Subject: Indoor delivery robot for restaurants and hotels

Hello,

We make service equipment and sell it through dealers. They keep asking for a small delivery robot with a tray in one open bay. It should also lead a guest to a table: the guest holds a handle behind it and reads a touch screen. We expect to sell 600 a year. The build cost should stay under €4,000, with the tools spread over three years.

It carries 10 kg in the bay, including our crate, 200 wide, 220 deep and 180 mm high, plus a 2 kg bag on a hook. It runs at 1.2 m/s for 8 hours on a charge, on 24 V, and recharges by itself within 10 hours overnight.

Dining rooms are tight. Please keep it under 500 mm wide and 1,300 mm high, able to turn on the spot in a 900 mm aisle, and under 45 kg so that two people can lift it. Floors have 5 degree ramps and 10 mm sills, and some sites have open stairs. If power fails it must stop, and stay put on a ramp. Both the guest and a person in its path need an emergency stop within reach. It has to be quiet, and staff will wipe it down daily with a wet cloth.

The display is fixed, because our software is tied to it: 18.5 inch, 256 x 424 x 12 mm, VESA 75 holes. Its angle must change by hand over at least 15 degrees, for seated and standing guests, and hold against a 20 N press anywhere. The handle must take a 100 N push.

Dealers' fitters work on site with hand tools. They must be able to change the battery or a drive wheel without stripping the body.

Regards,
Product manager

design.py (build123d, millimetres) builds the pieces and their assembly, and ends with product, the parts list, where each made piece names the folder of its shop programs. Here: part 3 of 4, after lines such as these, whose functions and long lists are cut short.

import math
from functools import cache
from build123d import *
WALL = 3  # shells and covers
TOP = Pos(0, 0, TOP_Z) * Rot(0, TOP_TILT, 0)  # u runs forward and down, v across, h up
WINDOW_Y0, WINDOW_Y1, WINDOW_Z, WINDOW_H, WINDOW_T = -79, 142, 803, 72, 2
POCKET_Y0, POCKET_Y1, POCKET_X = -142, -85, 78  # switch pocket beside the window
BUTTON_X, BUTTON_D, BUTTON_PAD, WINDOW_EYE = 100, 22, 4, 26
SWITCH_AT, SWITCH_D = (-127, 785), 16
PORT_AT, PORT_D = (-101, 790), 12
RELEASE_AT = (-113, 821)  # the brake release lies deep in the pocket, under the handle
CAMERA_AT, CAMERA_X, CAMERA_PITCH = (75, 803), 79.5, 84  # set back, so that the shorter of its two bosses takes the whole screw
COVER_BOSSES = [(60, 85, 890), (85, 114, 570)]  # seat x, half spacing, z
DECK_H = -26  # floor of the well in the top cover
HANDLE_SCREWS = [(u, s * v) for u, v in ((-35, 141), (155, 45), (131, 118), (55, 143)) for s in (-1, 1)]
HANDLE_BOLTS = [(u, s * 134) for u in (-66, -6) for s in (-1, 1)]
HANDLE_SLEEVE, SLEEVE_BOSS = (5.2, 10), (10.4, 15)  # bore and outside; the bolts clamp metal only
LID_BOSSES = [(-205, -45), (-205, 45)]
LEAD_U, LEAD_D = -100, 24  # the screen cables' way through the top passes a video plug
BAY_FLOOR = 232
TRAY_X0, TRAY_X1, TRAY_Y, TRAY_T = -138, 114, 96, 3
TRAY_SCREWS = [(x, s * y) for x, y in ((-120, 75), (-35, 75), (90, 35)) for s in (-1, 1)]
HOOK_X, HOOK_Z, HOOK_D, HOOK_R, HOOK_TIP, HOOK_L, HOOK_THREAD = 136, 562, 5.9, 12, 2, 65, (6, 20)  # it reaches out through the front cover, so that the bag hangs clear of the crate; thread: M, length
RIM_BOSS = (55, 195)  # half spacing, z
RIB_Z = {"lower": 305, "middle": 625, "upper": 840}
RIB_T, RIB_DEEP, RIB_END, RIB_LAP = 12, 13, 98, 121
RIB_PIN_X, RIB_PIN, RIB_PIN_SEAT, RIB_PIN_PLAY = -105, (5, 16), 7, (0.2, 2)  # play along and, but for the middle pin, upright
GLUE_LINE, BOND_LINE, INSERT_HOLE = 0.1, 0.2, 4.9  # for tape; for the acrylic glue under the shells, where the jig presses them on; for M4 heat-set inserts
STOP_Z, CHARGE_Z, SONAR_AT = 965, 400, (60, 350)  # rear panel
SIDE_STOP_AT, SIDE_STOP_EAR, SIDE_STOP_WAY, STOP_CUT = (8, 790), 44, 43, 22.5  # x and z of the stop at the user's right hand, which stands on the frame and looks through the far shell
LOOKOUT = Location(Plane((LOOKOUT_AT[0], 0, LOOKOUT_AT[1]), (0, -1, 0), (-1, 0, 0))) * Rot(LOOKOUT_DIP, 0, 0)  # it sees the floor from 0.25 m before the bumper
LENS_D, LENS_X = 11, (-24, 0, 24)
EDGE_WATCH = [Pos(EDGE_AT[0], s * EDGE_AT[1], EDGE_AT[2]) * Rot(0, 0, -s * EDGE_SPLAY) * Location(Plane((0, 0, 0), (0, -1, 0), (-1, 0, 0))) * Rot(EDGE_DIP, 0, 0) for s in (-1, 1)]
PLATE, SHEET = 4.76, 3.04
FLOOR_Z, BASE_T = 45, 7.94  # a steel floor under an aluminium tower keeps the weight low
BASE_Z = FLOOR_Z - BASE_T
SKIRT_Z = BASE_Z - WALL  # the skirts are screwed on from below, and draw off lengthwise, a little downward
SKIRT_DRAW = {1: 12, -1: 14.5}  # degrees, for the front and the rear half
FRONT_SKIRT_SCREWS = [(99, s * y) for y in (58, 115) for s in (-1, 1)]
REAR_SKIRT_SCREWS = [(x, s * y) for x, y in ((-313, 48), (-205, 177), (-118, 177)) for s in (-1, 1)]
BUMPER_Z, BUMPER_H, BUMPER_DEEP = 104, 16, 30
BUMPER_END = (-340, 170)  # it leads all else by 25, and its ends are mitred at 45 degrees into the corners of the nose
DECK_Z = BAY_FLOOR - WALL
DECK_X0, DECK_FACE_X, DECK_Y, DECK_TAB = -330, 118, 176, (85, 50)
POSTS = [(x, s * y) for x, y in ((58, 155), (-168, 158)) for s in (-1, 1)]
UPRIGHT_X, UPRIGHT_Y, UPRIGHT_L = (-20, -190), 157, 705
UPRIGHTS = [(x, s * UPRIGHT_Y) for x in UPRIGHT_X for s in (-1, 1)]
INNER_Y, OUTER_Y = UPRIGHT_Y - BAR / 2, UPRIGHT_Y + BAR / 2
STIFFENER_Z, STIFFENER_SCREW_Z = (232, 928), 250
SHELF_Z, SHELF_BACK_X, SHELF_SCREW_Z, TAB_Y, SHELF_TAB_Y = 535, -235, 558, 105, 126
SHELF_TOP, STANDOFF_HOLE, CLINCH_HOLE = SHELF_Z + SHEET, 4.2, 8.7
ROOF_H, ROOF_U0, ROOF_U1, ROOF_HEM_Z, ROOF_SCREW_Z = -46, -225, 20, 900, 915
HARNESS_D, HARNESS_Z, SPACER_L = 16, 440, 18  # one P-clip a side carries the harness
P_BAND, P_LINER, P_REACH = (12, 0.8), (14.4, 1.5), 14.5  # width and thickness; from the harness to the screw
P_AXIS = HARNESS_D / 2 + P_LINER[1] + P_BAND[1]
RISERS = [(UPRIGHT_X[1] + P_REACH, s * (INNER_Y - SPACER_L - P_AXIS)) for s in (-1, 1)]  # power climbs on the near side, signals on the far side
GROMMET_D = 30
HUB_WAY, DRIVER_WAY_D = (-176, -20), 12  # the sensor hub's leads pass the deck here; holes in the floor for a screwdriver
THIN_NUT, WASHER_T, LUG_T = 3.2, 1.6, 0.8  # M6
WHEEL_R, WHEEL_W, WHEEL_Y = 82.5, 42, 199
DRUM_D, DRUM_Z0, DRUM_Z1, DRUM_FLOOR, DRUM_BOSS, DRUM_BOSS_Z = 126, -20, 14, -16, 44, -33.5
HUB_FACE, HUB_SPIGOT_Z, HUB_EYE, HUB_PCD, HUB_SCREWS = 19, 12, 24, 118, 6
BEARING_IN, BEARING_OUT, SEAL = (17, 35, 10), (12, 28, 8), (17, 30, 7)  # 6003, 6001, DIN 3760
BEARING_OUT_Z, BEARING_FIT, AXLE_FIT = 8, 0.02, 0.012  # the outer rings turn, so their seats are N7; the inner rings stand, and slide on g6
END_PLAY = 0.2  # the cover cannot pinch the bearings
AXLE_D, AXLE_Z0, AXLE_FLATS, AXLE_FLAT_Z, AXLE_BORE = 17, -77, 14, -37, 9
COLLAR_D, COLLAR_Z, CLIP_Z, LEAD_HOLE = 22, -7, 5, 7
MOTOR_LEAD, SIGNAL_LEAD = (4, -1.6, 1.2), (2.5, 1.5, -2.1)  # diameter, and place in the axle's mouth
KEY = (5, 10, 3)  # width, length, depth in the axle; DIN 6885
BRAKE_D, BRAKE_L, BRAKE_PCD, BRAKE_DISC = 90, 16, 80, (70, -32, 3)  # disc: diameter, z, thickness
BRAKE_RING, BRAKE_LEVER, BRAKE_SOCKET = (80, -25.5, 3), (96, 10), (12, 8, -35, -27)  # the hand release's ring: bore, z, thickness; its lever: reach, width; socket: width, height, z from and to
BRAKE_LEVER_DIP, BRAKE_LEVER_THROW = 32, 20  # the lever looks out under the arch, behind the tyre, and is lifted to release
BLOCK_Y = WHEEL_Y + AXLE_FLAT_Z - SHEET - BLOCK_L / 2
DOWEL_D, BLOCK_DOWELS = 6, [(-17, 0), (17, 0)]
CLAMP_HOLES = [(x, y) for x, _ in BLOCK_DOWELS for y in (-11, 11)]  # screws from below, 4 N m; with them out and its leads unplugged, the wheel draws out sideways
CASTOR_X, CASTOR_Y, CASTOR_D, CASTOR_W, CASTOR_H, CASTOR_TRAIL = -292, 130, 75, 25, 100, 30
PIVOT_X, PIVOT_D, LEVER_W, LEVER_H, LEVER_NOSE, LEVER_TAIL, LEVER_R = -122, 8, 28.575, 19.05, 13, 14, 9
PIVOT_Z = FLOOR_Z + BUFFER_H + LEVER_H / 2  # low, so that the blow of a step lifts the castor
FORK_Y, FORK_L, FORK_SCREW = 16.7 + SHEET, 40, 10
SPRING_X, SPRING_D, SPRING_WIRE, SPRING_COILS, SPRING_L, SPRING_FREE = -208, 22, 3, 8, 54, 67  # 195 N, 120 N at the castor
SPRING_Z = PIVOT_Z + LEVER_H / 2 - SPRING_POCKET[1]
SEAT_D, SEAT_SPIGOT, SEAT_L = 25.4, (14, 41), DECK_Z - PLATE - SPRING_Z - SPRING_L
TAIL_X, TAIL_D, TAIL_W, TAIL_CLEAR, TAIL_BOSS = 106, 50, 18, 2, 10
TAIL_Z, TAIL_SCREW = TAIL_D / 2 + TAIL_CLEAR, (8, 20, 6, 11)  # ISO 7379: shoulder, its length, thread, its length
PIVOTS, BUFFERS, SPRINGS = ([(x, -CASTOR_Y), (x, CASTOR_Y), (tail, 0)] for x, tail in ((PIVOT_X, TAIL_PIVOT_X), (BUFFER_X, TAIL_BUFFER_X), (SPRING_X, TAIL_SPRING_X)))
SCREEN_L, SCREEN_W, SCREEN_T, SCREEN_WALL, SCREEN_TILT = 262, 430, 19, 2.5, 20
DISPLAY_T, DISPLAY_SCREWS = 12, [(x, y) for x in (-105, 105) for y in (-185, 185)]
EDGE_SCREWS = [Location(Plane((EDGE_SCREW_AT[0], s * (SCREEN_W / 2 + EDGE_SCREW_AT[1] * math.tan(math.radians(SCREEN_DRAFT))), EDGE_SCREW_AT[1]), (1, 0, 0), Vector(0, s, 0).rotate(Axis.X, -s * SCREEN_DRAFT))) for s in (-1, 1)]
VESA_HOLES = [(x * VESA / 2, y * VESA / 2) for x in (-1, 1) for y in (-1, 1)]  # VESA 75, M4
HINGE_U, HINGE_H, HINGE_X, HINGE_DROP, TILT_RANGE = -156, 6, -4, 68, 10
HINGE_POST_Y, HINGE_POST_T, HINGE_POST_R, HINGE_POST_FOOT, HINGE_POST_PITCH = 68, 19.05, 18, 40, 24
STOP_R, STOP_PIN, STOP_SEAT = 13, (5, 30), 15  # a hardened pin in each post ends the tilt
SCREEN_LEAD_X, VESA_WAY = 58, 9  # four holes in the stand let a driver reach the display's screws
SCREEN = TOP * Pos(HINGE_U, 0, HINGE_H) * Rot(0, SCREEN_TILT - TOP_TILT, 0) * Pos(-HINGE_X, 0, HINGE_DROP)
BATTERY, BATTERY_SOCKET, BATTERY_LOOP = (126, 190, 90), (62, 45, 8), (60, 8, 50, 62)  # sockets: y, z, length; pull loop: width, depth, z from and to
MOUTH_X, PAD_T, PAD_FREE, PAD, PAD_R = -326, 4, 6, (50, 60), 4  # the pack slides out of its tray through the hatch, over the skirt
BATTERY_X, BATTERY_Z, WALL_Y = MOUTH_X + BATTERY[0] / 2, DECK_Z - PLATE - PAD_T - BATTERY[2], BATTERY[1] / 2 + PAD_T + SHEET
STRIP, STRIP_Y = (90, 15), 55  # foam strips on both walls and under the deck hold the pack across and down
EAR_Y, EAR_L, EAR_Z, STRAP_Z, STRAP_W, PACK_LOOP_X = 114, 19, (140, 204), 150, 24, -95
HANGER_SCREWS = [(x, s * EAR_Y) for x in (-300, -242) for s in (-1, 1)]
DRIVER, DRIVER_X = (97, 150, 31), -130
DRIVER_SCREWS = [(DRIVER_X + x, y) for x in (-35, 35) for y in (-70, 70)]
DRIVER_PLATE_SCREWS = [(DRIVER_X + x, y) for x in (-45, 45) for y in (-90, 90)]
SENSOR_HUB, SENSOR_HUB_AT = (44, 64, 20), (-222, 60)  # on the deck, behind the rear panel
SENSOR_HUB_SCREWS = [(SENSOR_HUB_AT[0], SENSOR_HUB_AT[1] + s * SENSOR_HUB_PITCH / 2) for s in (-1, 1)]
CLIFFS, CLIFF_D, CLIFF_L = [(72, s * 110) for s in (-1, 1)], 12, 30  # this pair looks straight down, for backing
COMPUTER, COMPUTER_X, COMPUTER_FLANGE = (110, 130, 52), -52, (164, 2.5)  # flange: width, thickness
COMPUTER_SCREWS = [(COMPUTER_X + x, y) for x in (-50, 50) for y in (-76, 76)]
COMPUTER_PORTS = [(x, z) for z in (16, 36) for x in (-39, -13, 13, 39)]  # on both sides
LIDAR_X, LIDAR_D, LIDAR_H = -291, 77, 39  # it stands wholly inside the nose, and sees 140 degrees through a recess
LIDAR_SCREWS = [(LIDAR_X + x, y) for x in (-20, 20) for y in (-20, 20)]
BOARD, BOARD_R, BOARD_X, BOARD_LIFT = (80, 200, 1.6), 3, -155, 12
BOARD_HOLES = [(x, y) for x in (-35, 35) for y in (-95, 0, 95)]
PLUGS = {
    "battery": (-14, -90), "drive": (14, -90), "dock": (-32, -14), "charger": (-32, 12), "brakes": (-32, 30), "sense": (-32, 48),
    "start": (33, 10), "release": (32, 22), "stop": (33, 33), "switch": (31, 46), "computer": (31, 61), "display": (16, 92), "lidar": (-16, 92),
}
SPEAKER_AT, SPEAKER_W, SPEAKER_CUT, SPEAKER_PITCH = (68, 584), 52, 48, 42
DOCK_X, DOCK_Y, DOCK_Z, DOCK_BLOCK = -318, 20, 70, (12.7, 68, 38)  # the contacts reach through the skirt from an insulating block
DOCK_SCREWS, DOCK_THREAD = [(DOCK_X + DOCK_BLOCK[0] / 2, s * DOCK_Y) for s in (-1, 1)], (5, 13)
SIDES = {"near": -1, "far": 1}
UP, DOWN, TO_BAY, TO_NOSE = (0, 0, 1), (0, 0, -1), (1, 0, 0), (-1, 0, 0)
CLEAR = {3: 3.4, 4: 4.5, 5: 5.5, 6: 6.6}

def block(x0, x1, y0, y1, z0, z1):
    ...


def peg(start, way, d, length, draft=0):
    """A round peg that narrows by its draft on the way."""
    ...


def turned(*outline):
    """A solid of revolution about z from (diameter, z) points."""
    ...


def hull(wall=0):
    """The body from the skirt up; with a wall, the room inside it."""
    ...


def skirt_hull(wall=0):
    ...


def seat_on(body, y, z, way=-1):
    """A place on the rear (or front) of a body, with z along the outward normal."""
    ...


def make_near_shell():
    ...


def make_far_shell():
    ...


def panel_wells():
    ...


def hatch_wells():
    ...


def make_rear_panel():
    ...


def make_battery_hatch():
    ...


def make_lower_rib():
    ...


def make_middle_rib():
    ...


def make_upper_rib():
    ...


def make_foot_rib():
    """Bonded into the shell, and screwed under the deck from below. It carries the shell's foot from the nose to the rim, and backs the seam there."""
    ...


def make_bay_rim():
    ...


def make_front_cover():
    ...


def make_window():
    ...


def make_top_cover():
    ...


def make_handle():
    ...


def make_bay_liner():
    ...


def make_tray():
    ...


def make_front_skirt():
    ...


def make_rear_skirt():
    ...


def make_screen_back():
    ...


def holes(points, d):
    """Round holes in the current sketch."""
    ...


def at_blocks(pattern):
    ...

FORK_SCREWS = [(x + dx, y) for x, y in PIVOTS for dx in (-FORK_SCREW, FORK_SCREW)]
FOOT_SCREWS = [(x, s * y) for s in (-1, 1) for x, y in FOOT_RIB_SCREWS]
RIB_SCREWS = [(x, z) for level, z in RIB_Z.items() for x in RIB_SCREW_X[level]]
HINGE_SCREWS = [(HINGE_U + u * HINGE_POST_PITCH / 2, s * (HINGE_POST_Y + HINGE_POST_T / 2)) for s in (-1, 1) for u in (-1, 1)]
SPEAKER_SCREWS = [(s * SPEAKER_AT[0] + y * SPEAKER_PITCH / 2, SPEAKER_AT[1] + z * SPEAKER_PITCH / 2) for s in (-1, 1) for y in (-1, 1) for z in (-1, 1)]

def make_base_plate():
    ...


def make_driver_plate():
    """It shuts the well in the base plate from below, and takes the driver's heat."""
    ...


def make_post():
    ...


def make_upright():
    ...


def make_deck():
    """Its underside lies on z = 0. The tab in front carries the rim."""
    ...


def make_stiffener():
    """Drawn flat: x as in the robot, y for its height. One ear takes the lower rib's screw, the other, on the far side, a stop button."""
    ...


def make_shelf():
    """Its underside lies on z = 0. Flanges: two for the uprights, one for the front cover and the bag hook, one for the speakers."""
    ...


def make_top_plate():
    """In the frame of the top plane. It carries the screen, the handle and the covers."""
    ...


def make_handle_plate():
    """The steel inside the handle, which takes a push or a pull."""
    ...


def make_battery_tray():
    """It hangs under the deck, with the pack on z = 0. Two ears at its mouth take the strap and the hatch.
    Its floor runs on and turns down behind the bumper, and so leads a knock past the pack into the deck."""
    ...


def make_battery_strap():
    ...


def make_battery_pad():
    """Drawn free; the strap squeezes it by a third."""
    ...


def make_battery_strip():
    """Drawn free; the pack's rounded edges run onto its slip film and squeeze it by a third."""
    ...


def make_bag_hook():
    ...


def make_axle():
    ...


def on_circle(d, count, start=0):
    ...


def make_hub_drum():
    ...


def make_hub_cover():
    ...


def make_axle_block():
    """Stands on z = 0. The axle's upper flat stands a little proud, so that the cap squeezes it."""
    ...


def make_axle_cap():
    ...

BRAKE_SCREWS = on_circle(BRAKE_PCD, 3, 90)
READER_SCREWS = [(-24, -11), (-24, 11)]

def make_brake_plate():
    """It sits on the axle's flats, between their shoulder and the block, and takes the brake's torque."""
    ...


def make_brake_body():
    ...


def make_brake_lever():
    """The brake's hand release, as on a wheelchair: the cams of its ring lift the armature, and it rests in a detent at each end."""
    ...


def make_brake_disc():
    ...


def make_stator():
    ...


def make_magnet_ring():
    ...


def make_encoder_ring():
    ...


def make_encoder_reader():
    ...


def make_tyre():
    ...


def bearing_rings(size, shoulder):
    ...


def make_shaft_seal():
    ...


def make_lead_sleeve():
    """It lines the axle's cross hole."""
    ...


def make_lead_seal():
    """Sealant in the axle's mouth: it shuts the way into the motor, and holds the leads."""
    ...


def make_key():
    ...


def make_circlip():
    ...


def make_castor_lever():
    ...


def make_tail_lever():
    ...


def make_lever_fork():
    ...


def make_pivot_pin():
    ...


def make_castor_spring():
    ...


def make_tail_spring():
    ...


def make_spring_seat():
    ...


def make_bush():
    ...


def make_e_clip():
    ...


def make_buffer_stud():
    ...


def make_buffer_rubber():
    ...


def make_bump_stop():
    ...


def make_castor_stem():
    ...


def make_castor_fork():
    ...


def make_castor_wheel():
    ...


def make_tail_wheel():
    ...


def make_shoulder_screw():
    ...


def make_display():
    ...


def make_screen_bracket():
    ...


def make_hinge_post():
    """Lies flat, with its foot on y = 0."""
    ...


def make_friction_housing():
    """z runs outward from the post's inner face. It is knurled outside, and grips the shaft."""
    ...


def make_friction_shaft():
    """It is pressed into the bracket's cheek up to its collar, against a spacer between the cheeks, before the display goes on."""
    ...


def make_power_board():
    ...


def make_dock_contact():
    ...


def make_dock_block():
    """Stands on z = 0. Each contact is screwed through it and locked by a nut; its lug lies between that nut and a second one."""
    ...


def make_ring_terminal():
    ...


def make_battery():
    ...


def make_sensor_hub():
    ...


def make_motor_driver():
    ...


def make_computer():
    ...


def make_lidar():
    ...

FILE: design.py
def make_depth_camera():
    """It looks along z, and its ears bear on z = 0."""
    with BuildPart() as camera:
        with BuildSketch():
            SlotOverall(CAMERA_PITCH + 10, 10)
            add(holes([(s * CAMERA_PITCH / 2, 0) for s in (-1, 1)], 3.2), mode=Mode.SUBTRACT)
        extrude(amount=-3)
        with BuildSketch():
            RectangleRounded(70, 24, 6)
        extrude(amount=-24)
        add([peg((x, 0, 0), UP, LENS_D, 2) for x in LENS_X])
    return camera.part


def make_loudspeaker():
    with BuildPart() as speaker:
        with BuildSketch():
            RectangleRounded(SPEAKER_W, SPEAKER_W, 5)
            with GridLocations(SPEAKER_PITCH, SPEAKER_PITCH, 2, 2):
                Circle(CLEAR[3] / 2, mode=Mode.SUBTRACT)
        extrude(amount=0.8)
        add(turned((0, 0), (SPEAKER_CUT - 1.2, 0), (44, -18), (38, -18), (38, -21), (40, -21), (40, -29), (38, -29), (38, -32), (0, -32)))
        add(turned((0, 0.8), (45, 0.8), (17, -14), (0, -11)), mode=Mode.SUBTRACT)
    return speaker.part


def make_bump_strip():
    """A length of one section, stuck round the nose. The mitres cut only foam; the contact strip lies behind it."""
    x, y = BUMPER_END
    half = [(x + 40, y), (x, y), (x - 80, y - 80)]
    with BuildPart() as strip:
        with BuildSketch(Plane.XY.offset(BUMPER_Z)):
            Polygon(*half, *[(x, -y) for x, y in half[::-1]], align=None)
        extrude(amount=BUMPER_H / 2, both=True)
        add(skirt_hull(-BUMPER_DEEP), mode=Mode.INTERSECT)
        add(skirt_hull(-GLUE_LINE), mode=Mode.SUBTRACT)
    return strip.part


def panel_fitting(head, high, barrel, depth, mouth=(0, 0)):
    """A fitting for a round hole; its head bears on z = 0."""
    with BuildPart() as body:
        add(turned((0, high), (head - 1.2, high), (head, high - 0.6), (head, 0), (barrel, 0), (barrel, -14), (barrel - 2, -14), (barrel - 2, -depth), (0, -depth)))
        if mouth[0]:
            add(peg((0, 0, high), DOWN, *mouth), mode=Mode.SUBTRACT)
    return body.part


def push_cap(d, high):
    return turned((0, high - 2.5), (d, high - 2.5), (d, high), (d - 0.6, high + 0.3), (0, high + 0.3))


def make_stop_head():
    with BuildPart() as head:
        add(peg((0, 0, 20), UP, 40, 19))
        fillet(head.edges().group_by(Axis.Z)[-1], 9.5)
        add(peg((0, 0, 10.2), UP, 18, 10))
    return head.part


def make_stop_contacts():
    with BuildPart() as contacts:
        add(block(-14.75, 14.75, -14.75, 14.75, -21, -15))
        add([block(x, x + 9.7, -19, 19, -47, -21) for x in (-9.85, 0.15)])
    return contacts.part


def grommet(t):
    d, lip = GROMMET_D, 1.5
    return turned((d - 6, 2.2), (d + 6, 2.2), (d + 7, 1), (d + 7, 0), (d, 0), (d, -t), (d + 2 * lip, -t), (d + 2 * lip, -t - 1), (d + 2 * lip - 2, -t - 2.2), (d - 6, -t - 2.2))


def make_p_clip_band():
    """The lower leg lies on z = 0, the harness runs along y, the screw stands at +x."""
    (wide, t), end = P_BAND, P_REACH + 6
    r, bend, upper = P_AXIS - t / 2, 1.5 + t / 2, 1.5 * t + 0.2
    fall = math.degrees(math.asin((P_AXIS - upper - bend) / (r + bend)))
    heel = (r + bend) * math.cos(math.radians(fall))
    with BuildPart() as band:
        with BuildLine(Plane.XZ) as path:
            Line((end, t / 2), (0, t / 2))
            CenterArc((0, P_AXIS), r, -90, -270 - fall)
            CenterArc((heel, upper + bend), bend, 180 - fall, 90 + fall)
            Line((heel, upper), (end, upper))
        with BuildSketch(Plane((end, 0, t / 2), (0, 1, 0), TO_NOSE)):
            Rectangle(wide, t)
        sweep(path=path.line)
        with Locations((P_REACH, 0)):
            Cylinder(5.3 / 2, 10, mode=Mode.SUBTRACT)
    return band.part


def make_p_clip_liner():
    (wide, t), (over, thick) = P_BAND, P_LINER
    with BuildPart() as liner:
        with BuildSketch(Plane.YZ):
            Rectangle(over, t + thick, align=(Align.CENTER, Align.MIN))
            Rectangle(wide + 0.1, t + 0.05, align=(Align.CENTER, Align.MIN), mode=Mode.SUBTRACT)
        revolve(axis=Axis((0, 0, P_AXIS), (0, 1, 0)), revolution_arc=290)
    return liner.part


def dowel_pin(d, length):
    return turned((0, 0), (0.8 * d, 0), (d, 0.1 * d), (d, length - 0.1 * d), (0.8 * d, length), (0, length))


# ================================================================ fasteners; each bears on z = 0
def with_socket(body, key, top, depth):
    with BuildPart() as screw:
        add(body)
        with BuildSketch(Plane.XY.offset(top)):
            RegularPolygon(key / 2, 6, major_radius=False)
        extrude(amount=-depth, mode=Mode.SUBTRACT)
    return screw.part


def shank(d, length):
    return [(0, -length), (0.8 * d, -length), (d, 0.1 * d - length), (d, 0)]


@cache
def cap_screw(d, length):
    head, key = {3: (5.5, 2.5), 4: (7, 3), 5: (8.5, 4), 6: (10, 5)}[d]
    return with_socket(turned(*shank(d, length), (head, 0), (head, 0.9 * d), (0.9 * head, d), (0, d)), key, d, 0.55 * d)


@cache
def button_screw(d, length):
    head, high, key = {3: (5.7, 1.65, 2), 4: (7.6, 2.2, 2.5)}[d]
    return with_socket(turned(*shank(d, length), (head, 0), (head, 0.15 * high), (0.8 * head, 0.65 * high), (0.42 * head, high), (0, high)), key, high, 0.6 * high)


def sunk_screw(d, length):
    head, key = 2.24 * d, {3: 2, 6: 4}[d]
    return with_socket(turned(*shank(d, length)[:3], (d, (d - head) / 2), (head, 0), (0, 0)), key, 0, 0.45 * d)


@cache
def tapping_screw(d, length):
    head, high = {2.9: (5.5, 2.4), 4.2: (8, 3.5)}[d]
    with BuildPart() as screw:
        add(turned((0, -length), (0.2 * d, -length), (d, 0.8 * d - length), (d, 0), (head, 0), (head, 0.55 * high), (0.65 * head, high), (0, high)))
        with Locations(*[Location((0, 0, high), (0, 0, a)) for a in (0, 90)]):
            Box(0.55 * head, 0.12 * head, high, mode=Mode.SUBTRACT)
    return screw.part

def nut(d, flats, high):
    with BuildPart() as part:
        with BuildSketch():
            RegularPolygon(flats / 2, 6, major_radius=False)
            Circle(d / 2, mode=Mode.SUBTRACT)
        extrude(amount=high)
    return part.part


def sleeve(bore, d, z0, z1):
    return turned((bore, z0), (d, z0), (d, z1), (bore, z1))


def make_spring_washer():
    """Pressed flat."""
    with BuildPart() as washer:
        add(sleeve(6.8, 11.8, 0, WASHER_T))
        with Locations(Location((5.9, 0, WASHER_T / 2), (30, 0, 0))):
            Box(5.9, 0.4, 4 * WASHER_T, mode=Mode.SUBTRACT)
    return washer.part


def make_flange_nut():
    with BuildPart() as part:
        add([nut(5, 8, 5), turned((5, 0), (11.8, 0), (11.8, 1), (8, 1.8), (5, 1.8))])
    return part.part


# ================================================================ where the copies stand; the near side comes first
def facing(point, way, x=None):
    return Location(Plane(point, x_dir=x, z_dir=way))


def upon(points, z, way=UP, frame=Location()):
    return [frame * facing((x, y, z), way, TO_BAY) for x, y in points]


def across(points, y, way):
    """Places on both sides of the robot, facing outward (1) or inward (-1); local x is upright."""
    return [facing((x, s * y, z), (0, s * way, 0), UP) for s in (-1, 1) for x, z in points]


def inner_hull():
    return hull(WALL)


def both_faces(y, z):
    """Where a fitting's head and its nut bear on the rear panel."""
    outside = seat_on(hull, y, z)
    axis = Axis(outside.position, outside.z_axis.direction)
    wall = min((point - outside.position).length for point, _ in inner_hull().find_intersection_points(axis))
    return outside, outside * Pos(0, 0, -wall) * Rot(0, 180, 0)


if __name__ == "__main__":
    WHEELS = [facing((0, s * WHEEL_Y, WHEEL_R), (0, s, 0), (-s, 0, 0)) for s in (-1, 1)]
    CASTORS = [Pos(CASTOR_X, s * CASTOR_Y, CASTOR_H) * Rot(0, 0, 180) for s in (-1, 1)]
    PINS = [facing((x, y + s * FORK_Y, PIVOT_Z), (0, s, 0), (-s, 0, 0)) for (x, y), s in zip(PIVOTS, (-1, 1, 1))]
    HINGES = [TOP * facing((HINGE_U, s * HINGE_POST_Y, HINGE_H), (0, s, 0), (-s, 0, 0)) for s in (-1, 1)]
    HANDLE_AT, BOARD_AT = TOP * Pos(0, 0, DECK_H), Pos(BOARD_X, 0, SHELF_Z + BOARD_LIFT)
    START, SWITCH, RELEASE, PORT = (facing(p, TO_BAY, (0, 1, 0)) for p in ((BUTTON_X, 0, WINDOW_Z), *((POCKET_X, *at) for at in (SWITCH_AT, RELEASE_AT, PORT_AT))))
    CAMERA, BEHIND = facing((CAMERA_X, *CAMERA_AT), TO_BAY, (0, 1, 0)), Pos(0, 0, -WALL) * Rot(0, 180, 0)
    STOP, CHARGER = (both_faces(0, z) for z in (STOP_Z, CHARGE_Z))
    SIDE_STOP = [facing((SIDE_STOP_AT[0], y, SIDE_STOP_AT[1]), (0, way, 0), TO_BAY) for y, way in ((OUTER_Y + SHEET, 1), (OUTER_Y, -1))]
    SONARS = [both_faces(s * SONAR_AT[0], SONAR_AT[1]) for s in (-1, 1)]
    HOOK_SEAT = facing((COVER_BOSSES[1][0] - SHEET, 0, HOOK_Z), TO_NOSE)  # on the inside of the shelf's front flange
    LUGS = [facing((DOCK_X + DOCK_BLOCK[0] + THIN_NUT, s * DOCK_Y, DOCK_Z), TO_BAY, (0, 1, 0)) for s in (-1, 1)]
    ON_STIFFENER, ON_SHELF, ON_ROOF = ([(x, z) for x in UPRIGHT_X] for z in (STIFFENER_SCREW_Z, SHELF_SCREW_Z, ROOF_SCREW_Z))
    on_wheels = lambda *places: [wheel * place for wheel in WHEELS for place in places]
    on_both_sides = lambda z: [Pos(0, 0, z) * Rot(turn, 0, 0) for turn in (180, 0)]

    AT = {
        "Axle block": upon([(0, s * BLOCK_Y) for s in (-1, 1)], FLOOR_Z),
        "Axle cap": upon([(0, s * BLOCK_Y) for s in (-1, 1)], WHEEL_R + AXLE_FLATS / 2),
        "Dowel": upon(at_blocks(BLOCK_DOWELS), BASE_Z),
        "Clamp screw": upon(at_blocks(CLAMP_HOLES), BASE_Z, DOWN),
        "Hub screw": on_wheels(*upon(on_circle(HUB_PCD, HUB_SCREWS), HUB_FACE)),
        "Reader screw": on_wheels(*upon(READER_SCREWS, COLLAR_Z - 2, DOWN)),
        "Brake screw": on_wheels(*upon(BRAKE_SCREWS, AXLE_FLAT_Z - SHEET, DOWN)),
        "Fork screw": upon(FORK_SCREWS, FLOOR_Z + SHEET),
        "Lever fork": upon(PIVOTS, FLOOR_Z),
        "Bush": [facing((x, y + k * LEVER_W / 2, PIVOT_Z), (0, k, 0)) for x, y in PIVOTS for k in (-1, 1)],
        "Shoulder screw": across([(TAIL_X, TAIL_Z)], LEVER_W / 2, 1),
        "Tail wheel": across([(TAIL_X, TAIL_Z)], (LEVER_W + TAIL_SCREW[1]) / 2, 1),
        "Post": upon(POSTS, FLOOR_Z),
        "Post screw": upon(POSTS, BASE_Z, DOWN),
        "Deck screw": upon(POSTS, DECK_Z),
        "Upright": upon(UPRIGHTS, DECK_Z),
        "Upright screw": upon(UPRIGHTS, DECK_Z - PLATE, DOWN),
        "Spring seat": upon(SPRINGS, SPRING_Z + SPRING_L),
        "Bump stop": upon(SPRINGS, SPRING_Z + SPRING_L - SEAT_SPIGOT[1]),
        "Seat screw": upon(SPRINGS[:2], DECK_Z),
        "Skirt screw": upon(FRONT_SKIRT_SCREWS + REAR_SKIRT_SCREWS, SKIRT_Z, DOWN),
        "Hanger screw": upon(HANGER_SCREWS, DECK_Z),
        "Strap screw": [facing((MOUTH_X - SHEET, s * EAR_Y, STRAP_Z), TO_NOSE) for s in (-1, 1)],
        "Hatch screw": [facing((x - WALL, y, z), TO_NOSE) for x, y, z in hatch_wells()],
        "Dock contact": [facing((DOCK_X, s * DOCK_Y, DOCK_Z), TO_NOSE) for s in (-1, 1)],
        "Dock screw": upon(DOCK_SCREWS, BASE_Z, DOWN),
        "Cliff sensor": upon(CLIFFS, BASE_Z, DOWN) + EDGE_WATCH,
        "Cliff sensor nut": upon(CLIFFS, FLOOR_Z) + [place * BEHIND for place in EDGE_WATCH],
        "Sensor hub screw": upon(SENSOR_HUB_SCREWS, DECK_Z + 3),
        "Driver screw": upon(DRIVER_SCREWS, BASE_Z + 3),
        "Driver plate screw": upon(DRIVER_PLATE_SCREWS, BASE_Z - SHEET, DOWN),
        "Battery strip": [facing((BATTERY_X, s * (WALL_Y - SHEET), BATTERY_Z + BATTERY[2] / 2), (0, -s, 0), TO_BAY) for s in (-1, 1)] + upon([(BATTERY_X, s * STRIP_Y) for s in (-1, 1)], DECK_Z - PLATE, DOWN),
        "Lidar screw": upon(LIDAR_SCREWS, DECK_Z - PLATE, DOWN),
        "Deck grommet": upon([*RISERS, HUB_WAY], DECK_Z),
        "Sheet grommet": upon(RISERS, SHELF_TOP) + upon([(LEAD_U, 0)], ROOF_H, frame=TOP),
        "Stiffener screw": across(ON_STIFFENER, OUTER_Y + SHEET, 1),
        "Stiffener nut": across(ON_STIFFENER, INNER_Y, -1),
        "Shelf screw": across(ON_SHELF, OUTER_Y + SHEET, 1),
        "Shelf nut": across(ON_SHELF, INNER_Y - SHEET, -1),
        "Top plate screw": across(ON_ROOF, OUTER_Y + SHEET, 1),
        "Top plate nut": across(ON_ROOF, INNER_Y - SHEET, -1),
        "Clip nut": across([(UPRIGHT_X[1], HARNESS_Z)], OUTER_Y + SHEET, 1),
        "Clip spacer": across([(UPRIGHT_X[1], HARNESS_Z)], INNER_Y, -1),
        "P-clip": [facing((x, s * (INNER_Y - SPACER_L), HARNESS_Z), (0, -s, 0), TO_NOSE) for s, (x, _) in zip((-1, 1), RISERS)],
        "Clip screw": across([(UPRIGHT_X[1], HARNESS_Z)], INNER_Y - SPACER_L - 2 * P_BAND[1] - 0.2, -1),
        "Standoff": upon([(BOARD_X + x, y) for x, y in BOARD_HOLES], SHELF_Z),
        "Board screw": upon(BOARD_HOLES, BOARD[2], frame=BOARD_AT),
        "Computer screw": upon(COMPUTER_SCREWS, SHELF_TOP + COMPUTER_FLANGE[1]),
        "Loudspeaker": [facing((SHELF_BACK_X, s * SPEAKER_AT[0], SPEAKER_AT[1]), TO_NOSE, UP) for s in (-1, 1)],
        "Speaker screw": [facing((SHELF_BACK_X - 0.8, y, z), TO_NOSE) for y, z in SPEAKER_SCREWS],
        "Rib screw": across(RIB_SCREWS, OUTER_Y, -1),
        "Rib pin": across([(RIB_PIN_X, z) for z in RIB_Z.values()], OUTER_Y + SHEET + RIB_PIN_SEAT, -1),
        "Foot screw": upon(FOOT_SCREWS, DECK_Z - PLATE - RIB_T, DOWN),
        "Panel insert": [facing(seat, TO_NOSE) for seat in panel_wells()],
        "Panel screw": [facing((x - WALL, y, z), TO_NOSE) for x, y, z in panel_wells()],
        "Rim screw": [facing((DECK_FACE_X - PLATE, s * RIM_BOSS[0], RIM_BOSS[1]), TO_NOSE) for s in (-1, 1)],
        "Tray screw": upon(TRAY_SCREWS, BAY_FLOOR + TRAY_T),
        "Front cover screw": [facing((x - SHEET, s * y, z), TO_NOSE) for x, y, z in COVER_BOSSES for s in (-1, 1)],
        "Camera screw": upon([(s * CAMERA_PITCH / 2, 0) for s in (-1, 1)], -3, DOWN, CAMERA),
        "Lookout screw": [LOOKOUT * Pos(s * CAMERA_PITCH / 2, 0, 0) for s in (-1, 1)],
        "Lookout nut": [LOOKOUT * Pos(s * CAMERA_PITCH / 2, 0, -3) * BEHIND for s in (-1, 1)],
        "Top cover screw": upon(LID_BOSSES, ROOF_H - SHEET, DOWN, TOP),
        "Handle screw": upon(HANDLE_SCREWS, 0, DOWN, HANDLE_AT),
        "Handle bolt": upon(HANDLE_BOLTS, ROOF_H - SHEET, DOWN, TOP),
        "Handle sleeve": upon(HANDLE_BOLTS, ROOF_H, frame=TOP),
        "Hinge screw": upon(HINGE_SCREWS, ROOF_H - SHEET, DOWN, TOP),
        "Bracket screw": upon(VESA_HOLES, -DISPLAY_T - PLATE, DOWN, SCREEN),
        "Display screw": upon(DISPLAY_SCREWS, -DISPLAY_T - SCREEN_WALL, DOWN, SCREEN),
        "Edge screw": [SCREEN * place for place in EDGE_SCREWS],
    }
    axle, key, circlip, stator, magnet_ring, drum, hub_cover, tyre = make_axle(), make_key(), make_circlip(), make_stator(), make_magnet_ring(), make_hub_drum(), make_hub_cover(), make_tyre()
    encoder_ring, encoder_reader, seal, axle_block, axle_cap = make_encoder_ring(), make_encoder_reader(), make_shaft_seal(), make_axle_block(), make_axle_cap()
    drum_bearing, cover_bearing = bearing_rings(BEARING_IN, 22.8), bearing_rings(BEARING_OUT, 17.1)
    brake_plate, brake_body, brake_disc, brake_lever = make_brake_plate(), make_brake_body(), make_brake_disc(), make_brake_lever()
    stop_body, stop_head, stop_nut, stop_contacts = panel_fitting(29.5, 11, 22, 15, (18.3, 6)), make_stop_head(), nut(22, 26, 6), make_stop_contacts()
    battery_strip, rib_pin, handle_sleeve = make_battery_strip(), dowel_pin(*RIB_PIN), sleeve(*HANDLE_SLEEVE, 0, DECK_H - ROOF_H)
    lever, fork, pin, e_clip, bush, spring, seat = make_castor_lever(), make_lever_fork(), make_pivot_pin(), make_e_clip(), make_bush(), make_castor_spring(), make_spring_seat()
    stem, castor_fork, castor_wheel, bump_stop, buffer_stud, buffer_rubber = make_castor_stem(), make_castor_fork(), make_castor_wheel(), make_bump_stop(), make_buffer_stud(), make_buffer_rubber()
    tail_wheel, shoulder_screw, post, upright, stiffener, flange_nut = make_tail_wheel(), make_shoulder_screw(), make_post(), make_upright(), make_stiffener(), make_flange_nut()
    lower_rib, middle_rib, upper_rib, foot_rib, depth_camera = make_lower_rib(), make_middle_rib(), make_upper_rib(), make_foot_rib(), make_depth_camera()
    cliff_sensor, switch_body, switch_cap, switch_nut = panel_fitting(15, 2, CLIFF_D, CLIFF_L, (9, 1)), panel_fitting(18, 2, SWITCH_D, 26, (12.2, 5.1)), push_cap(12, 2), nut(SWITCH_D, 18, 3)
    hinge_post, friction_housing, friction_shaft, speaker, contact, terminal = make_hinge_post(), make_friction_housing(), make_friction_shaft(), make_loudspeaker(), make_dock_contact(), make_ring_terminal()
    dowel, insert, standoff = dowel_pin(DOWEL_D, 16), sleeve(4, 5, -6, 0), sleeve(3, 4.2, 0, BOARD_LIFT)
    clinch_nut = turned((6, -0.9), (CLINCH_HOLE, -0.9), (CLINCH_HOLE, 0), (11, 0), (11, 4), (6, 4))
    lead_sleeve, lead_seal, clip_band, clip_liner = make_lead_sleeve(), make_lead_seal(), make_p_clip_band(), make_p_clip_liner()
    deck_grommet, sheet_grommet, sonar, sonar_nut, contact_nut = grommet(PLATE), grommet(SHEET), panel_fitting(23, 2.5, 18, 28), nut(18, 24, 4), nut(6, 10, 5.2)

    assembly = Compound(children=[
        Pos(0, 0, BASE_Z) * make_base_plate(),  # Base plate-1
        Pos(0, 0, BASE_Z - SHEET) * make_driver_plate(),  # Driver plate-1
        *[place * post for place in AT["Post"]],  # Post
        Pos(0, 0, DECK_Z - PLATE) * make_deck(),  # Deck-1
        *[place * upright for place in AT["Upright"]],  # Upright
        *[Pos(0, y, 0) * Rot(90, 0, 0) * stiffener for y in (-OUTER_Y, OUTER_Y + SHEET)],  # Stiffener
        Pos(0, 0, SHELF_Z) * make_shelf(),  # Shelf-1
        TOP * make_top_plate(),  # Top plate-1
        *[place * axle_block for place in AT["Axle block"]],  # Axle block
        *[place * axle_cap for place in AT["Axle cap"]],  # Axle cap
        *[place * axle for place in WHEELS],  # Axle
        *[place * key for place in on_wheels(Pos(0, AXLE_D / 2 - KEY[2], (COLLAR_Z + CLIP_Z) / 2))],  # Key
        *[place * circlip for place in on_wheels(Pos(0, 0, CLIP_Z + 0.05))],  # Circlip
        *[place * lead_sleeve for place in on_wheels(*(facing((0, 0, (DRUM_FLOOR + COLLAR_Z) / 2), way) for way in (TO_BAY, TO_NOSE)))],  # Lead sleeve
        *[place * lead_seal for place in WHEELS],  # Lead seal
        *[place * stator for place in WHEELS],  # Stator
        *[place * magnet_ring for place in WHEELS],  # Magnet ring
        *[place * encoder_ring for place in WHEELS],  # Encoder ring
        *[place * encoder_reader for place in WHEELS],  # Encoder reader
        *[place * drum for place in WHEELS],  # Hub drum
        *[place * hub_cover for place in WHEELS],  # Hub cover
        *[place * tyre for place in WHEELS],  # Tyre
        *[place * seal for place in on_wheels(Pos(0, 0, DRUM_BOSS_Z))],  # Shaft seal
        *[place * drum_bearing[0] for place in on_wheels(Pos(0, 0, DRUM_FLOOR - BEARING_IN[2]))],  # Drum bearing inner ring
        *[place * drum_bearing[1] for place in on_wheels(Pos(0, 0, DRUM_FLOOR - BEARING_IN[2]))],  # Drum bearing outer ring
        *[place * cover_bearing[0] for place in on_wheels(Pos(0, 0, BEARING_OUT_Z + END_PLAY))],  # Cover bearing inner ring
        *[place * cover_bearing[1] for place in on_wheels(Pos(0, 0, BEARING_OUT_Z + END_PLAY))],  # Cover bearing outer ring
        *[place * brake_plate for place in on_wheels(Pos(0, 0, AXLE_FLAT_Z - SHEET))],  # Brake plate
        *[place * brake_body for place in WHEELS],  # Brake body
        *[place * brake_disc for place in WHEELS],  # Brake disc
        *[place * Rot(0, 0, 90 - s * (90 + BRAKE_LEVER_DIP)) * brake_lever for s, place in zip((-1, 1), WHEELS)],  # Brake lever
        *[place * fork for place in AT["Lever fork"]],  # Lever fork
        *[place * lever for place in upon(PIVOTS[:2], PIVOT_Z)],  # Castor lever
        Pos(*PIVOTS[2], PIVOT_Z) * make_tail_lever(),  # Tail lever-1
        *[place * bush for place in AT["Bush"]],  # Bush
        *[place * pin for place in PINS],  # Pivot pin
        *[place * Pos(0, 0, -2 * FORK_Y - 1.15) * e_clip for place in PINS],  # E-clip
        *[place * stem for place in CASTORS],  # Castor stem
        *[place * castor_fork for place in CASTORS],  # Castor fork
        *[place * castor_wheel for place in CASTORS],  # Castor wheel
        *[place * tail_wheel for place in AT["Tail wheel"]],  # Tail wheel
        *[place * shoulder_screw for place in AT["Shoulder screw"]],  # Shoulder screw
        *[place * spring for place in upon(SPRINGS[:2], SPRING_Z)],  # Castor spring
        Pos(*SPRINGS[2], SPRING_Z) * make_tail_spring(),  # Tail spring-1
        *[place * seat for place in AT["Spring seat"]],  # Spring seat
        *[place * bump_stop for place in AT["Bump stop"]],  # Bump stop
        *[place * buffer_stud for place in upon(BUFFERS, FLOOR_Z)],  # Buffer stud
        *[place * buffer_rubber for place in upon(BUFFERS, FLOOR_Z)],  # Buffer rubber
        Pos(0, 0, BATTERY_Z) * make_battery_tray(),  # Battery tray-1
        Pos(BATTERY_X, 0, BATTERY_Z) * make_battery(),  # Battery-1
        facing((MOUTH_X, 0, STRAP_Z), TO_NOSE, UP) * make_battery_strap(),  # Battery strap-1
        facing((MOUTH_X + BATTERY[0] + PAD_T, 0, BATTERY_Z + BATTERY[2] / 2), TO_NOSE, UP) * make_battery_pad(),  # Battery pad-1
        *[place * battery_strip for place in AT["Battery strip"]],  # Battery strip
        Pos(*SENSOR_HUB_AT, DECK_Z) * make_sensor_hub(),  # Sensor hub-1
        *[place * cliff_sensor for place in AT["Cliff sensor"]],  # Cliff sensor
        *[place * nut(CLIFF_D, 17, 4) for place in AT["Cliff sensor nut"]],  # Cliff sensor nut
        Pos(DRIVER_X, 0, BASE_Z) * make_motor_driver(),  # Motor driver-1
        Pos(LIDAR_X, 0, DECK_Z) * make_lidar(),  # Lidar-1
        BOARD_AT * make_power_board(),  # Power board-1
        Pos(COMPUTER_X, 0, SHELF_TOP) * make_computer(),  # Computer-1
        *[place * speaker for place in AT["Loudspeaker"]],  # Loudspeaker
        Location() * make_front_skirt(),  # Front skirt-1
        Location() * make_rear_skirt(),  # Rear skirt-1
        Location() * make_bump_strip(),  # Bump strip-1
        Location() * make_near_shell(),  # Near shell-1
        Location() * make_far_shell(),  # Far shell-1
        *[place * lower_rib for place in on_both_sides(RIB_Z["lower"])],  # Lower rib
        *[place * middle_rib for place in on_both_sides(RIB_Z["middle"])],  # Middle rib
        *[place * upper_rib for place in on_both_sides(RIB_Z["upper"])],  # Upper rib
        *[place * foot_rib for place in on_both_sides(DECK_Z - PLATE - RIB_T / 2)],  # Foot rib
        *[place * rib_pin for place in AT["Rib pin"]],  # Rib pin
        Location() * make_bay_rim(),  # Bay rim-1
        Location() * make_bay_liner(),  # Bay liner-1
        Pos(0, 0, BAY_FLOOR) * make_tray(),  # Tray-1
        facing((HOOK_X, 0, HOOK_Z), TO_NOSE, UP) * make_bag_hook(),  # Bag hook-1
        HOOK_SEAT * clinch_nut,  # Clinch nut-1
        HOOK_SEAT * Pos(0, 0, 4) * nut(6, 10, 5.2),  # Hook nut-1
        Location() * make_front_cover(),  # Front cover-1
        Location() * make_window(),  # Window-1
        *[place * depth_camera for place in (CAMERA, LOOKOUT * Pos(0, 0, -WALL))],  # Depth camera
        START * panel_fitting(25, 2.2, BUTTON_D, 30, (17.2, 5.6)),  # Start button body-1
        START * push_cap(17, 2.2),  # Start button cap-1
        START * Pos(0, 0, WALL - BUTTON_PAD) * BEHIND * nut(BUTTON_D, 25, 3),  # Start button nut-1
        SWITCH * switch_body,  # Main switch body-1
        SWITCH * switch_cap,  # Main switch cap-1
        SWITCH * BEHIND * switch_nut,  # Main switch nut-1
        PORT * panel_fitting(15, 2, PORT_D, 20, (9, 7)),  # Service port body-1
        PORT * BEHIND * nut(PORT_D, 14, 3),  # Service port nut-1
        TOP * make_top_cover(),  # Top cover-1
        HANDLE_AT * make_handle(),  # Handle-1
        HANDLE_AT * make_handle_plate(),  # Handle plate-1
        *[place * handle_sleeve for place in AT["Handle sleeve"]],  # Handle sleeve
        *[place * Pos(0, ROOF_H - HINGE_H, 0) * hinge_post for place in HINGES],  # Hinge post
        *[place * friction_housing for place in HINGES],  # Friction housing
        *[place * friction_shaft for place in HINGES],  # Friction shaft
        *[place * Pos(0, STOP_R, STOP_SEAT - STOP_PIN[1]) * dowel_pin(*STOP_PIN) for place in HINGES],  # Stop pin
        SCREEN * make_display(),  # Display-1
        SCREEN * make_screen_bracket(),  # Screen bracket-1
        SCREEN * make_screen_back(),  # Screen back-1
        Location() * make_rear_panel(),  # Rear panel-1
        Location() * make_battery_hatch(),  # Battery hatch-1
        *[outside * stop_body for outside, _ in (STOP, SIDE_STOP)],  # Stop button body
        *[outside * stop_head for outside, _ in (STOP, SIDE_STOP)],  # Stop button head
        *[inside * stop_nut for _, inside in (STOP, SIDE_STOP)],  # Stop button nut
        *[outside * stop_contacts for outside, _ in (STOP, SIDE_STOP)],  # Stop button contacts
        RELEASE * switch_body,  # Release switch body-1
        RELEASE * switch_cap,  # Release switch cap-1
        RELEASE * BEHIND * switch_nut,  # Release switch nut-1
        CHARGER[0] * panel_fitting(13.8, 2, 12, 18, (6.3, 10)),  # Charge socket body-1
        CHARGER[1] * nut(12, 14, 4.3),  # Charge socket nut-1
        *[outside * sonar for outside, _ in SONARS],  # Sonar
        *[inside * sonar_nut for _, inside in SONARS],  # Sonar nut
        Pos(DOCK_X + DOCK_BLOCK[0] / 2, 0, FLOOR_Z) * make_dock_block(),  # Dock block-1
        *[place * contact for place in AT["Dock contact"]],  # Dock contact
        *[place * Pos(0, 0, -THIN_NUT) * nut(6, 10, THIN_NUT) for place in LUGS],  # Contact jam nut
        *[place * terminal for place in LUGS],  # Ring terminal
        *[place * Pos(0, 0, LUG_T) * make_spring_washer() for place in LUGS],  # Spring washer
        *[place * Pos(0, 0, LUG_T + WASHER_T) * contact_nut for place in LUGS],  # Contact nut
        *[place * deck_grommet for place in AT["Deck grommet"]],  # Deck grommet
        *[place * sheet_grommet for place in AT["Sheet grommet"]],  # Sheet grommet
        *[place * dowel for place in AT["Dowel"]],  # Dowel
        *[place * standoff for place in AT["Standoff"]],  # Standoff
        *[place * insert for place in AT["Panel insert"]],  # Panel insert
        *[place * flange_nut for place in AT["Stiffener nut"]],  # Stiffener nut
        *[place * flange_nut for place in AT["Shelf nut"]],  # Shelf nut
        *[place * flange_nut for place in AT["Top plate nut"]],  # Top plate nut
        *[place * flange_nut for place in AT["Clip nut"]],  # Clip nut
        *[place * nut(3, 5.5, 2.4) for place in AT["Lookout nut"]],  # Lookout nut
        *[place * sleeve(5.2, 10, 0, SPACER_L) for place in AT["Clip spacer"]],  # Clip spacer
        *[place * clip_band for place in AT["P-clip"]],  # P-clip band
        *[place * clip_liner for place in AT["P-clip"]],  # P-clip liner
        *[place * cap_screw(5, 50) for place in AT["Clip screw"]],  # Clip screw
        *[place * cap_screw(6, 60) for place in AT["Clamp screw"]],  # Clamp screw
        *[place * cap_screw(6, 20) for place in AT["Post screw"]],  # Post screw
        *[place * cap_screw(6, 16) for place in AT["Deck screw"]],  # Deck screw
        *[place * cap_screw(6, 16) for place in AT["Upright screw"]],  # Upright screw
        *[place * cap_screw(6, 16) for place in AT["Seat screw"]],  # Seat screw
        Pos(*SPRINGS[2], DECK_Z) * sunk_screw(6, 16),  # Tail seat screw-1
        *[place * cap_screw(5, 10) for place in AT["Fork screw"]],  # Fork screw
        *[place * cap_screw(5, 10) for place in AT["Hanger screw"]],  # Hanger screw
        *[place * cap_screw(5, 10) for place in AT["Strap screw"]],  # Strap screw
        *[place * cap_screw(5, 16) for place in AT["Dock screw"]],  # Dock screw
        *[place * cap_screw(5, 30) for place in AT["Stiffener screw"]],  # Stiffener screw
        *[place * cap_screw(5, 35) for place in AT["Shelf screw"]],  # Shelf screw
        *[place * cap_screw(5, 35) for place in AT["Top plate screw"]],  # Top plate screw
        *[place * cap_screw(5, 12) for place in AT["Hinge screw"]],  # Hinge screw
        *[place * cap_screw(5, 30) for place in AT["Handle bolt"]],  # Handle bolt
        *[place * cap_screw(4, 8) for place in AT["Driver screw"]],  # Driver screw
        *[place * cap_screw(4, 8) for place in AT["Sensor hub screw"]],  # Sensor hub screw
        *[place * cap_screw(4, 8) for place in AT["Brake screw"]],  # Brake screw
        *[place * cap_screw(3, 6) for place in AT["Computer screw"]],  # Computer screw
        *[place * cap_screw(4, 10) for place in AT["Bracket screw"]],  # Bracket screw
        *[place * cap_screw(3, 6) for place in AT["Reader screw"]],  # Reader screw
        *[place * cap_screw(3, 6) for place in AT["Board screw"]],  # Board screw
        *[place * cap_screw(3, 6) for place in AT["Speaker screw"]],  # Speaker screw
        *[place * sunk_screw(3, 10) for place in AT["Lidar screw"]],  # Lidar screw
        *[place * button_screw(4, 12) for place in AT["Hub screw"]],  # Hub screw
        *[place * button_screw(4, 10) for place in AT["Skirt screw"]],  # Skirt screw
        *[place * button_screw(4, 10) for place in AT["Driver plate screw"]],  # Driver plate screw
        *[place * button_screw(4, 8) for place in AT["Edge screw"]],  # Edge screw
        *[place * button_screw(4, 8) for place in AT["Panel screw"]],  # Panel screw
        *[place * button_screw(4, 8) for place in AT["Hatch screw"]],  # Hatch screw
        *[place * button_screw(4, 10) for place in AT["Tray screw"]],  # Tray screw
        *[place * button_screw(3, 8) for place in AT["Display screw"]],  # Display screw
        *[place * button_screw(3, 10) for place in AT["Lookout screw"]],  # Lookout screw
        *[place * tapping_screw(4.2, 13) for place in AT["Rib screw"]],  # Rib screw
        *[place * button_screw(4, 16) for place in AT["Foot screw"]],  # Foot screw
        *[place * tapping_screw(4.2, 16) for place in AT["Rim screw"]],  # Rim screw
        *[place * tapping_screw(4.2, 13) for place in AT["Front cover screw"]],  # Front cover screw
        *[place * tapping_screw(4.2, 16) for place in AT["Top cover screw"]],  # Top cover screw
        *[place * tapping_screw(4.2, 16) for place in AT["Handle screw"]],  # Handle screw
        *[place * tapping_screw(2.9, 9.5) for place in AT["Camera screw"]],  # Camera screw
    ])

    # ============================================================ the product
    def made(name, material, finish, **more):
        return {name: {"folder": name.lower().replace(" ", "_"), "material": material, "finish": finish, **more}}

    def unit(sold_as, material, finish, grams, *threads, **more):
        return {"bought": sold_as, "material": material, "finish": finish, "grams": grams, **({"threads": list(threads)} if threads else {}), **more}

    def thread(male, d, pitch, z0, z1, x=0, y=0):
        return {"male": male, "d": d, "pitch": pitch, "from": [x, y, z0], "to": [x, y, z1]}

    def every(name):
        return [f"{name}-{k + 1}" for k in range(len(AT[name]))]

    def half(name, n):
        """The copies on the near (1) or far (2) side."""
        names = every(name)
        return names[(n - 1) * len(names) // 2 : n * len(names) // 2]

    def of(n, *names):
        return [f"{name}-{n}" for name in names]

    def put(copies, way=None, travel=30):
        step = {"put": [copies] if isinstance(copies, str) else list(copies)}
        return {**step, "from": list(way), "travel": travel} if way else step

    def lead_in(copies, *moves):
        """Several straight moves, from the place outward."""
        return {"put": [copies] if isinstance(copies, str) else list(copies), "path": [list(move) for move in moves]}

    def group(name, *steps):
        return {"group": name, "steps": list(steps)}

    def spot(place, *point):
        return list((place * Pos(*point)).position)

    def z_of(place, sign=1):
        return list(place.z_axis.direction * sign)

    def hinge(name, on, at, axis, **more):
        return {"name": name, "type": "hinge", "on": on, "moves": name, "at": list(at), "axis": list(axis), **more}

    def button(name, place, travel):
        return {"name": name, "type": "slide", "on": "frame", "moves": name, "at": spot(place, 0, 0, 0), "axis": z_of(place, -1), "range": [0, travel]}

    def route(d, *corners, finish="black rubber", on_screen=0, bend=4):
        """A cable along straight runs and round bends. Its first on_screen corners tilt with the screen."""
        points = [Vector(*corner) for corner in corners]
        runs = [b - a for a, b in zip(points, points[1:])]
        stations = [(0, points[0], runs[0])]
        for k, (a, b) in enumerate(zip(runs, runs[1:]), 1):
            back = min(max(bend * d * math.tan(math.radians(a.get_angle(b)) / 2), d), 0.48 * a.length, 0.48 * b.length)
            stations += [(k, points[k] - a.normalized() * back, a), (k, points[k] + b.normalized() * back, b)]
        stations.append((len(runs), points[-1], runs[-1]))
        return {"d": d, "finish": finish, "through": [["screen" if k < on_screen else "frame", list(p), list(way.normalized())] for k, p, way in stations]}

    def plug(name, z):
        """From a plug of the power board, straight up to z."""
        x, y, foot = spot(BOARD_AT, *PLUGS[name], BOARD[2])
        return (x, y, foot), (x, y, z)

    def port(s, k, y):
        """From a socket of the computer, straight out to y."""
        x, z = COMPUTER_X + COMPUTER_PORTS[k][0], SHELF_TOP + COMPUTER_PORTS[k][1]
        return (x, s * (COMPUTER[1] / 2 + 4), z), (x, y, z)

    def riser(n, dx, dy, z0, z1):
        """A lane through the grommets."""
        x, y = RISERS[n - 1]
        return (x + dx, y + dy, z0), (x + dx, y + dy, z1)

    def signal(k, dx, dy, z):
        """From the computer's far side down the far riser."""
        start = port(1, k, RISERS[1][1] + dy)
        return *start, *riser(2, dx, dy, start[0][2], z)

    def tail(place, depth, free=25):
        """Into the back of a panel fitting."""
        return spot(place, 0, 0, -depth - free), spot(place, 0, 0, -depth)

    def hanging_loop(place, depth, drop=95):
        """Into a low fitting of the rear panel, with slack to draw the panel back and unplug it."""
        (x, y, z), end = tail(place, depth, 35)
        return (x, y, z - drop), (x, y, z), end

    def swing_loop(y, place, depth):
        """The same for a high fitting."""
        return (-45, y, 760), (-45, y, 850), *tail(place, depth, 35)

    def hub_socket(x, y, z):
        x, y = SENSOR_HUB_AT[0] + x, SENSOR_HUB_AT[1] + y
        return (x, y, z), (x, y, DECK_Z + SENSOR_HUB[2])

    def hub_way(dx, dy, z0, z1):
        """Up through the deck, beside the sensor hub."""
        return (HUB_WAY[0] + dx, HUB_WAY[1] + dy, z0), (HUB_WAY[0] + dx, HUB_WAY[1] + dy, z1)

    def driver_socket(y, z):
        return (DRIVER_X - 34, y, z), (DRIVER_X - 34, y, BASE_Z + DRIVER[2] + 2)

    def driver_loop(x, y, z0, z1):
        """With slack to draw the driver out through the floor and unplug it."""
        return (x, y, z0), (x, y, z1), *driver_socket(y, z1)

    def edge_lead(s, place):
        (x, y, z), end = tail(place, CLIFF_L, 45)
        return *hub_socket(-11, 20 * s, 340)[::-1], (-170, 0.7 * y, 400), (x, y, z - 95), (x, y, z), end

    def pack_socket(s):
        """With slack to draw the pack right out of its tray."""
        y, z, length = BATTERY_SOCKET
        return (PACK_LOOP_X, s * y, BATTERY_Z + z), (MOUTH_X + BATTERY[0] + length, s * y, BATTERY_Z + z)

    def from_screen(y):
        return spot(SCREEN, SCREEN_LEAD_X + 22, y, -DISPLAY_T - 5), spot(SCREEN, SCREEN_LEAD_X, y, -DISPLAY_T - 5), spot(SCREEN, SCREEN_LEAD_X, y, -HINGE_DROP - 6), spot(TOP, LEAD_U, y, DECK_H), spot(TOP, LEAD_U, y, ROOF_H - 50)

    def wheel_leads(n):
        s, wheel, z, level = 2 * n - 3, WHEELS[n - 1], (DRUM_FLOOR + COLLAR_Z) / 2 + 0.8, BASE_Z + 19
        socket = lambda x, y, high: ((DRIVER_X + x, s * y, high), (DRIVER_X + x, s * y, level), (DRIVER_X + x, s * (DRIVER[1] / 2 - 5), level))
        loop = lambda x, y, reach, high: (spot(wheel, x, y, AXLE_Z0 - reach), spot(wheel, x, high - WHEEL_R, AXLE_Z0 - reach))
        motor = route(MOTOR_LEAD[0], spot(wheel, 32, 0, z), spot(wheel, -2.2, 0.5, z), *loop(-1.5, 1.35, 45, 135), *socket(12, 98, 135), bend=3)
        encoder = route(SIGNAL_LEAD[0], spot(wheel, -21, 0, z), spot(wheel, 1.5, -1.6, z), *loop(1.5, -2.2, 70, 112), *socket(-12, 90, 112), finish="grey rubber", bend=3)
        brake = lambda rise: spot(wheel, 0, BRAKE_D / 2 + BRAKE_SOCKET[1] + rise, sum(BRAKE_SOCKET[2:]) / 2)
        return [motor, encoder, route(2.5, *plug("brakes", 640 + 4 * n), *riser(1, *((0, -6.6), (0.3, 1.9))[n - 1], 640 + 4 * n, 140 + 8 * n), (20, 30 * s, 140 + 8 * n), brake(30), brake(0))]

    def wheel_steps(side, n):
        out, back = (0, SIDES[side], 0), (0, -SIDES[side], 0)
        sleeves = [put(f"Lead sleeve-{2 * n - k}", (s * SIDES[side], 0, 0)) for k, s in ((1, -1), (0, 1))]
        return [
            group(f"{side} stator", put(of(n, "Stator")), put(of(n, "Encoder reader"), back), put(half("Reader screw", n), back)),
            group(f"{side} axle", put(of(n, "Axle")), *sleeves, put(of(n, "Key"), UP), put(f"@{side} stator", out, 45), put(of(n, "Circlip"), out), {**put(of(n, "Lead seal")), "in_place": "poured"}),
            group(f"{side} hub cover", put(of(n, "Hub cover")), put(of(n, "Cover bearing inner ring", "Cover bearing outer ring"), back)),
            group(f"{side} brake", put(of(n, "Brake body", "Brake disc", "Brake lever")), put(of(n, "Brake plate"), back), put(half("Brake screw", n), back)),
            group(f"{side} wheel", put(of(n, "Hub drum")), put(of(n, "Drum bearing inner ring", "Drum bearing outer ring"), out, 50), put(of(n, "Shaft seal"), back), put(of(n, "Encoder ring"), out, 40), put(of(n, "Magnet ring"), out, 40), put(f"@{side} axle", out, 100), put(f"@{side} hub cover", out), put(half("Hub screw", n), out), put(of(n, "Tyre"), out, 55), put(f"@{side} brake", back, 60)),
            put(f"@{side} wheel", UP, 130),
        ]

    def lever_steps(name, n, *wheels):
        bushes = [put(f"Bush-{2 * n - k}", (0, way, 0)) for k, way in ((1, -1), (0, 1))]
        return [group(name, put(LEVERS[name]), *bushes, *wheels), put(f"@{name}", UP, 100), put(of(n, "Pivot pin"), z_of(PINS[n - 1]), 50), put(of(n, "E-clip"), UP)]

    def ribs(n):
        return of(n, *(f"{level.title()} rib" for level in RIB_Z))

    def side_steps(side, n):
        """The shell takes its ribs on the bench. It goes on over its pins, and is screwed through the open nose and from below."""
        out, inward = (0, SIDES[side], 0), (0, -SIDES[side], 0)
        fitted_ribs = [group(rib, put(rib), put(insert, TO_NOSE), put(pin, inward, 20)) for rib, insert, pin in zip(ribs(n), half("Panel insert", n), half("Rib pin", n))]
        bonded = group(f"{side} side", put(f"{side.title()} shell-1"), *(put(f"@{rib}", inward, 120) for rib in ribs(n)), put(of(n, "Foot rib"), inward, 120))
        return [*fitted_ribs, bonded, put(f"@{side} side", out, 130), lead_in(half("Rib screw", n), (0, -100 * SIDES[side], 0), (-300, 0, 0)), put(half("Foot screw", n), DOWN, 200)]

    def skirt_way(end):
        slope = math.radians(SKIRT_DRAW[end])
        return end * math.cos(slope), 0, -math.sin(slope)

    def bolted(name):
        """Bolts from outside through a stiffener and its uprights, and nuts from inside."""
        return [put(half(f"{name} {kind}", n), (0, way * SIDES[side], 0), travel) for side, n in BOTH for kind, way, travel in (("screw", 1, 40), ("nut", -1, 15))]

    def hinge_steps(side, n):
        return [group(f"{side} hinge", put(of(n, "Hinge post")), put(of(n, "Friction housing", "Friction shaft"), (0, SIDES[side], 0), 40), put(of(n, "Stop pin"), (0, -SIDES[side], 0)))]

    def fitted(place, body, *behind):
        """A panel fitting goes in from outside, and what holds it from behind."""
        return [put(body, z_of(place), 50), *(put([copy], z_of(place, -1), 35) for copy in behind)]

    LEVERS = {"near lever": "Castor lever-1", "far lever": "Castor lever-2", "tail lever": "Tail lever-1"}
    BOTH = list(zip(SIDES, (1, 2)))
    ABOVE, BELOW, GLASS = z_of(TOP), z_of(TOP, -1), z_of(SCREEN, -1)
    WHITE, DARK, BLACK, ZINC, BRIGHT = "white plastic", "#2b2c2e plastic", "#161617 plastic", "zinc steel", "aluminium"
    SHEET_AL, BAR_AL, STEEL = "aluminium 5052-H32", "aluminium 6061-T6", "mild steel S235"
    CASTOR, BUFFER = "swivel castor, stem or bolt hole 75 x 25, M10 x 25, 60 kg", "rubber stop buffer 20 x 15, one stud M6 x 10"
    BRAKE = "spring-applied hollow-shaft brake 90 x 16, 4 N m, 24 V 8 W, 12 V 2 W holding, with hand release lever and plug socket"
    CLIFF_SENSOR, RELEASE_SWITCH = "time-of-flight cliff sensor M12, 20 to 1300 mm, 50 Hz, 5 V 20 mA", "momentary push button switch M16, 1 NO + 1 NC, 24 V 5 A"
    FRICTION = "torque hinge insert 16 x 19, knurled housing and shaft 8, 3 N m"
    P_CLIP = "P-clip 16 mm, band 12 wide, rubber-lined steel, M5"
    MOTOR = "frameless outer-rotor hub motor 110 x 20, 24 V 150 W, 4 N m at 4 A, 10 N m at 10 A, Hall sensors"
    E_STOP, START_BUTTON, MAIN_SWITCH = "emergency stop switch M22, twist release, 2 NC, 24 V 3 A", "stainless push button M22, momentary, 2 NO, 24 V 5 A", "latching push button switch M16, 24 V 5 A"
    USB_PORT, DC_SOCKET, SONAR = "USB-C panel socket, M12", "DC charging socket 5.5 x 2.5 with break contact, M12, 30 V 5 A", "ultrasonic sensor M18, 5 V 20 mA, serial"
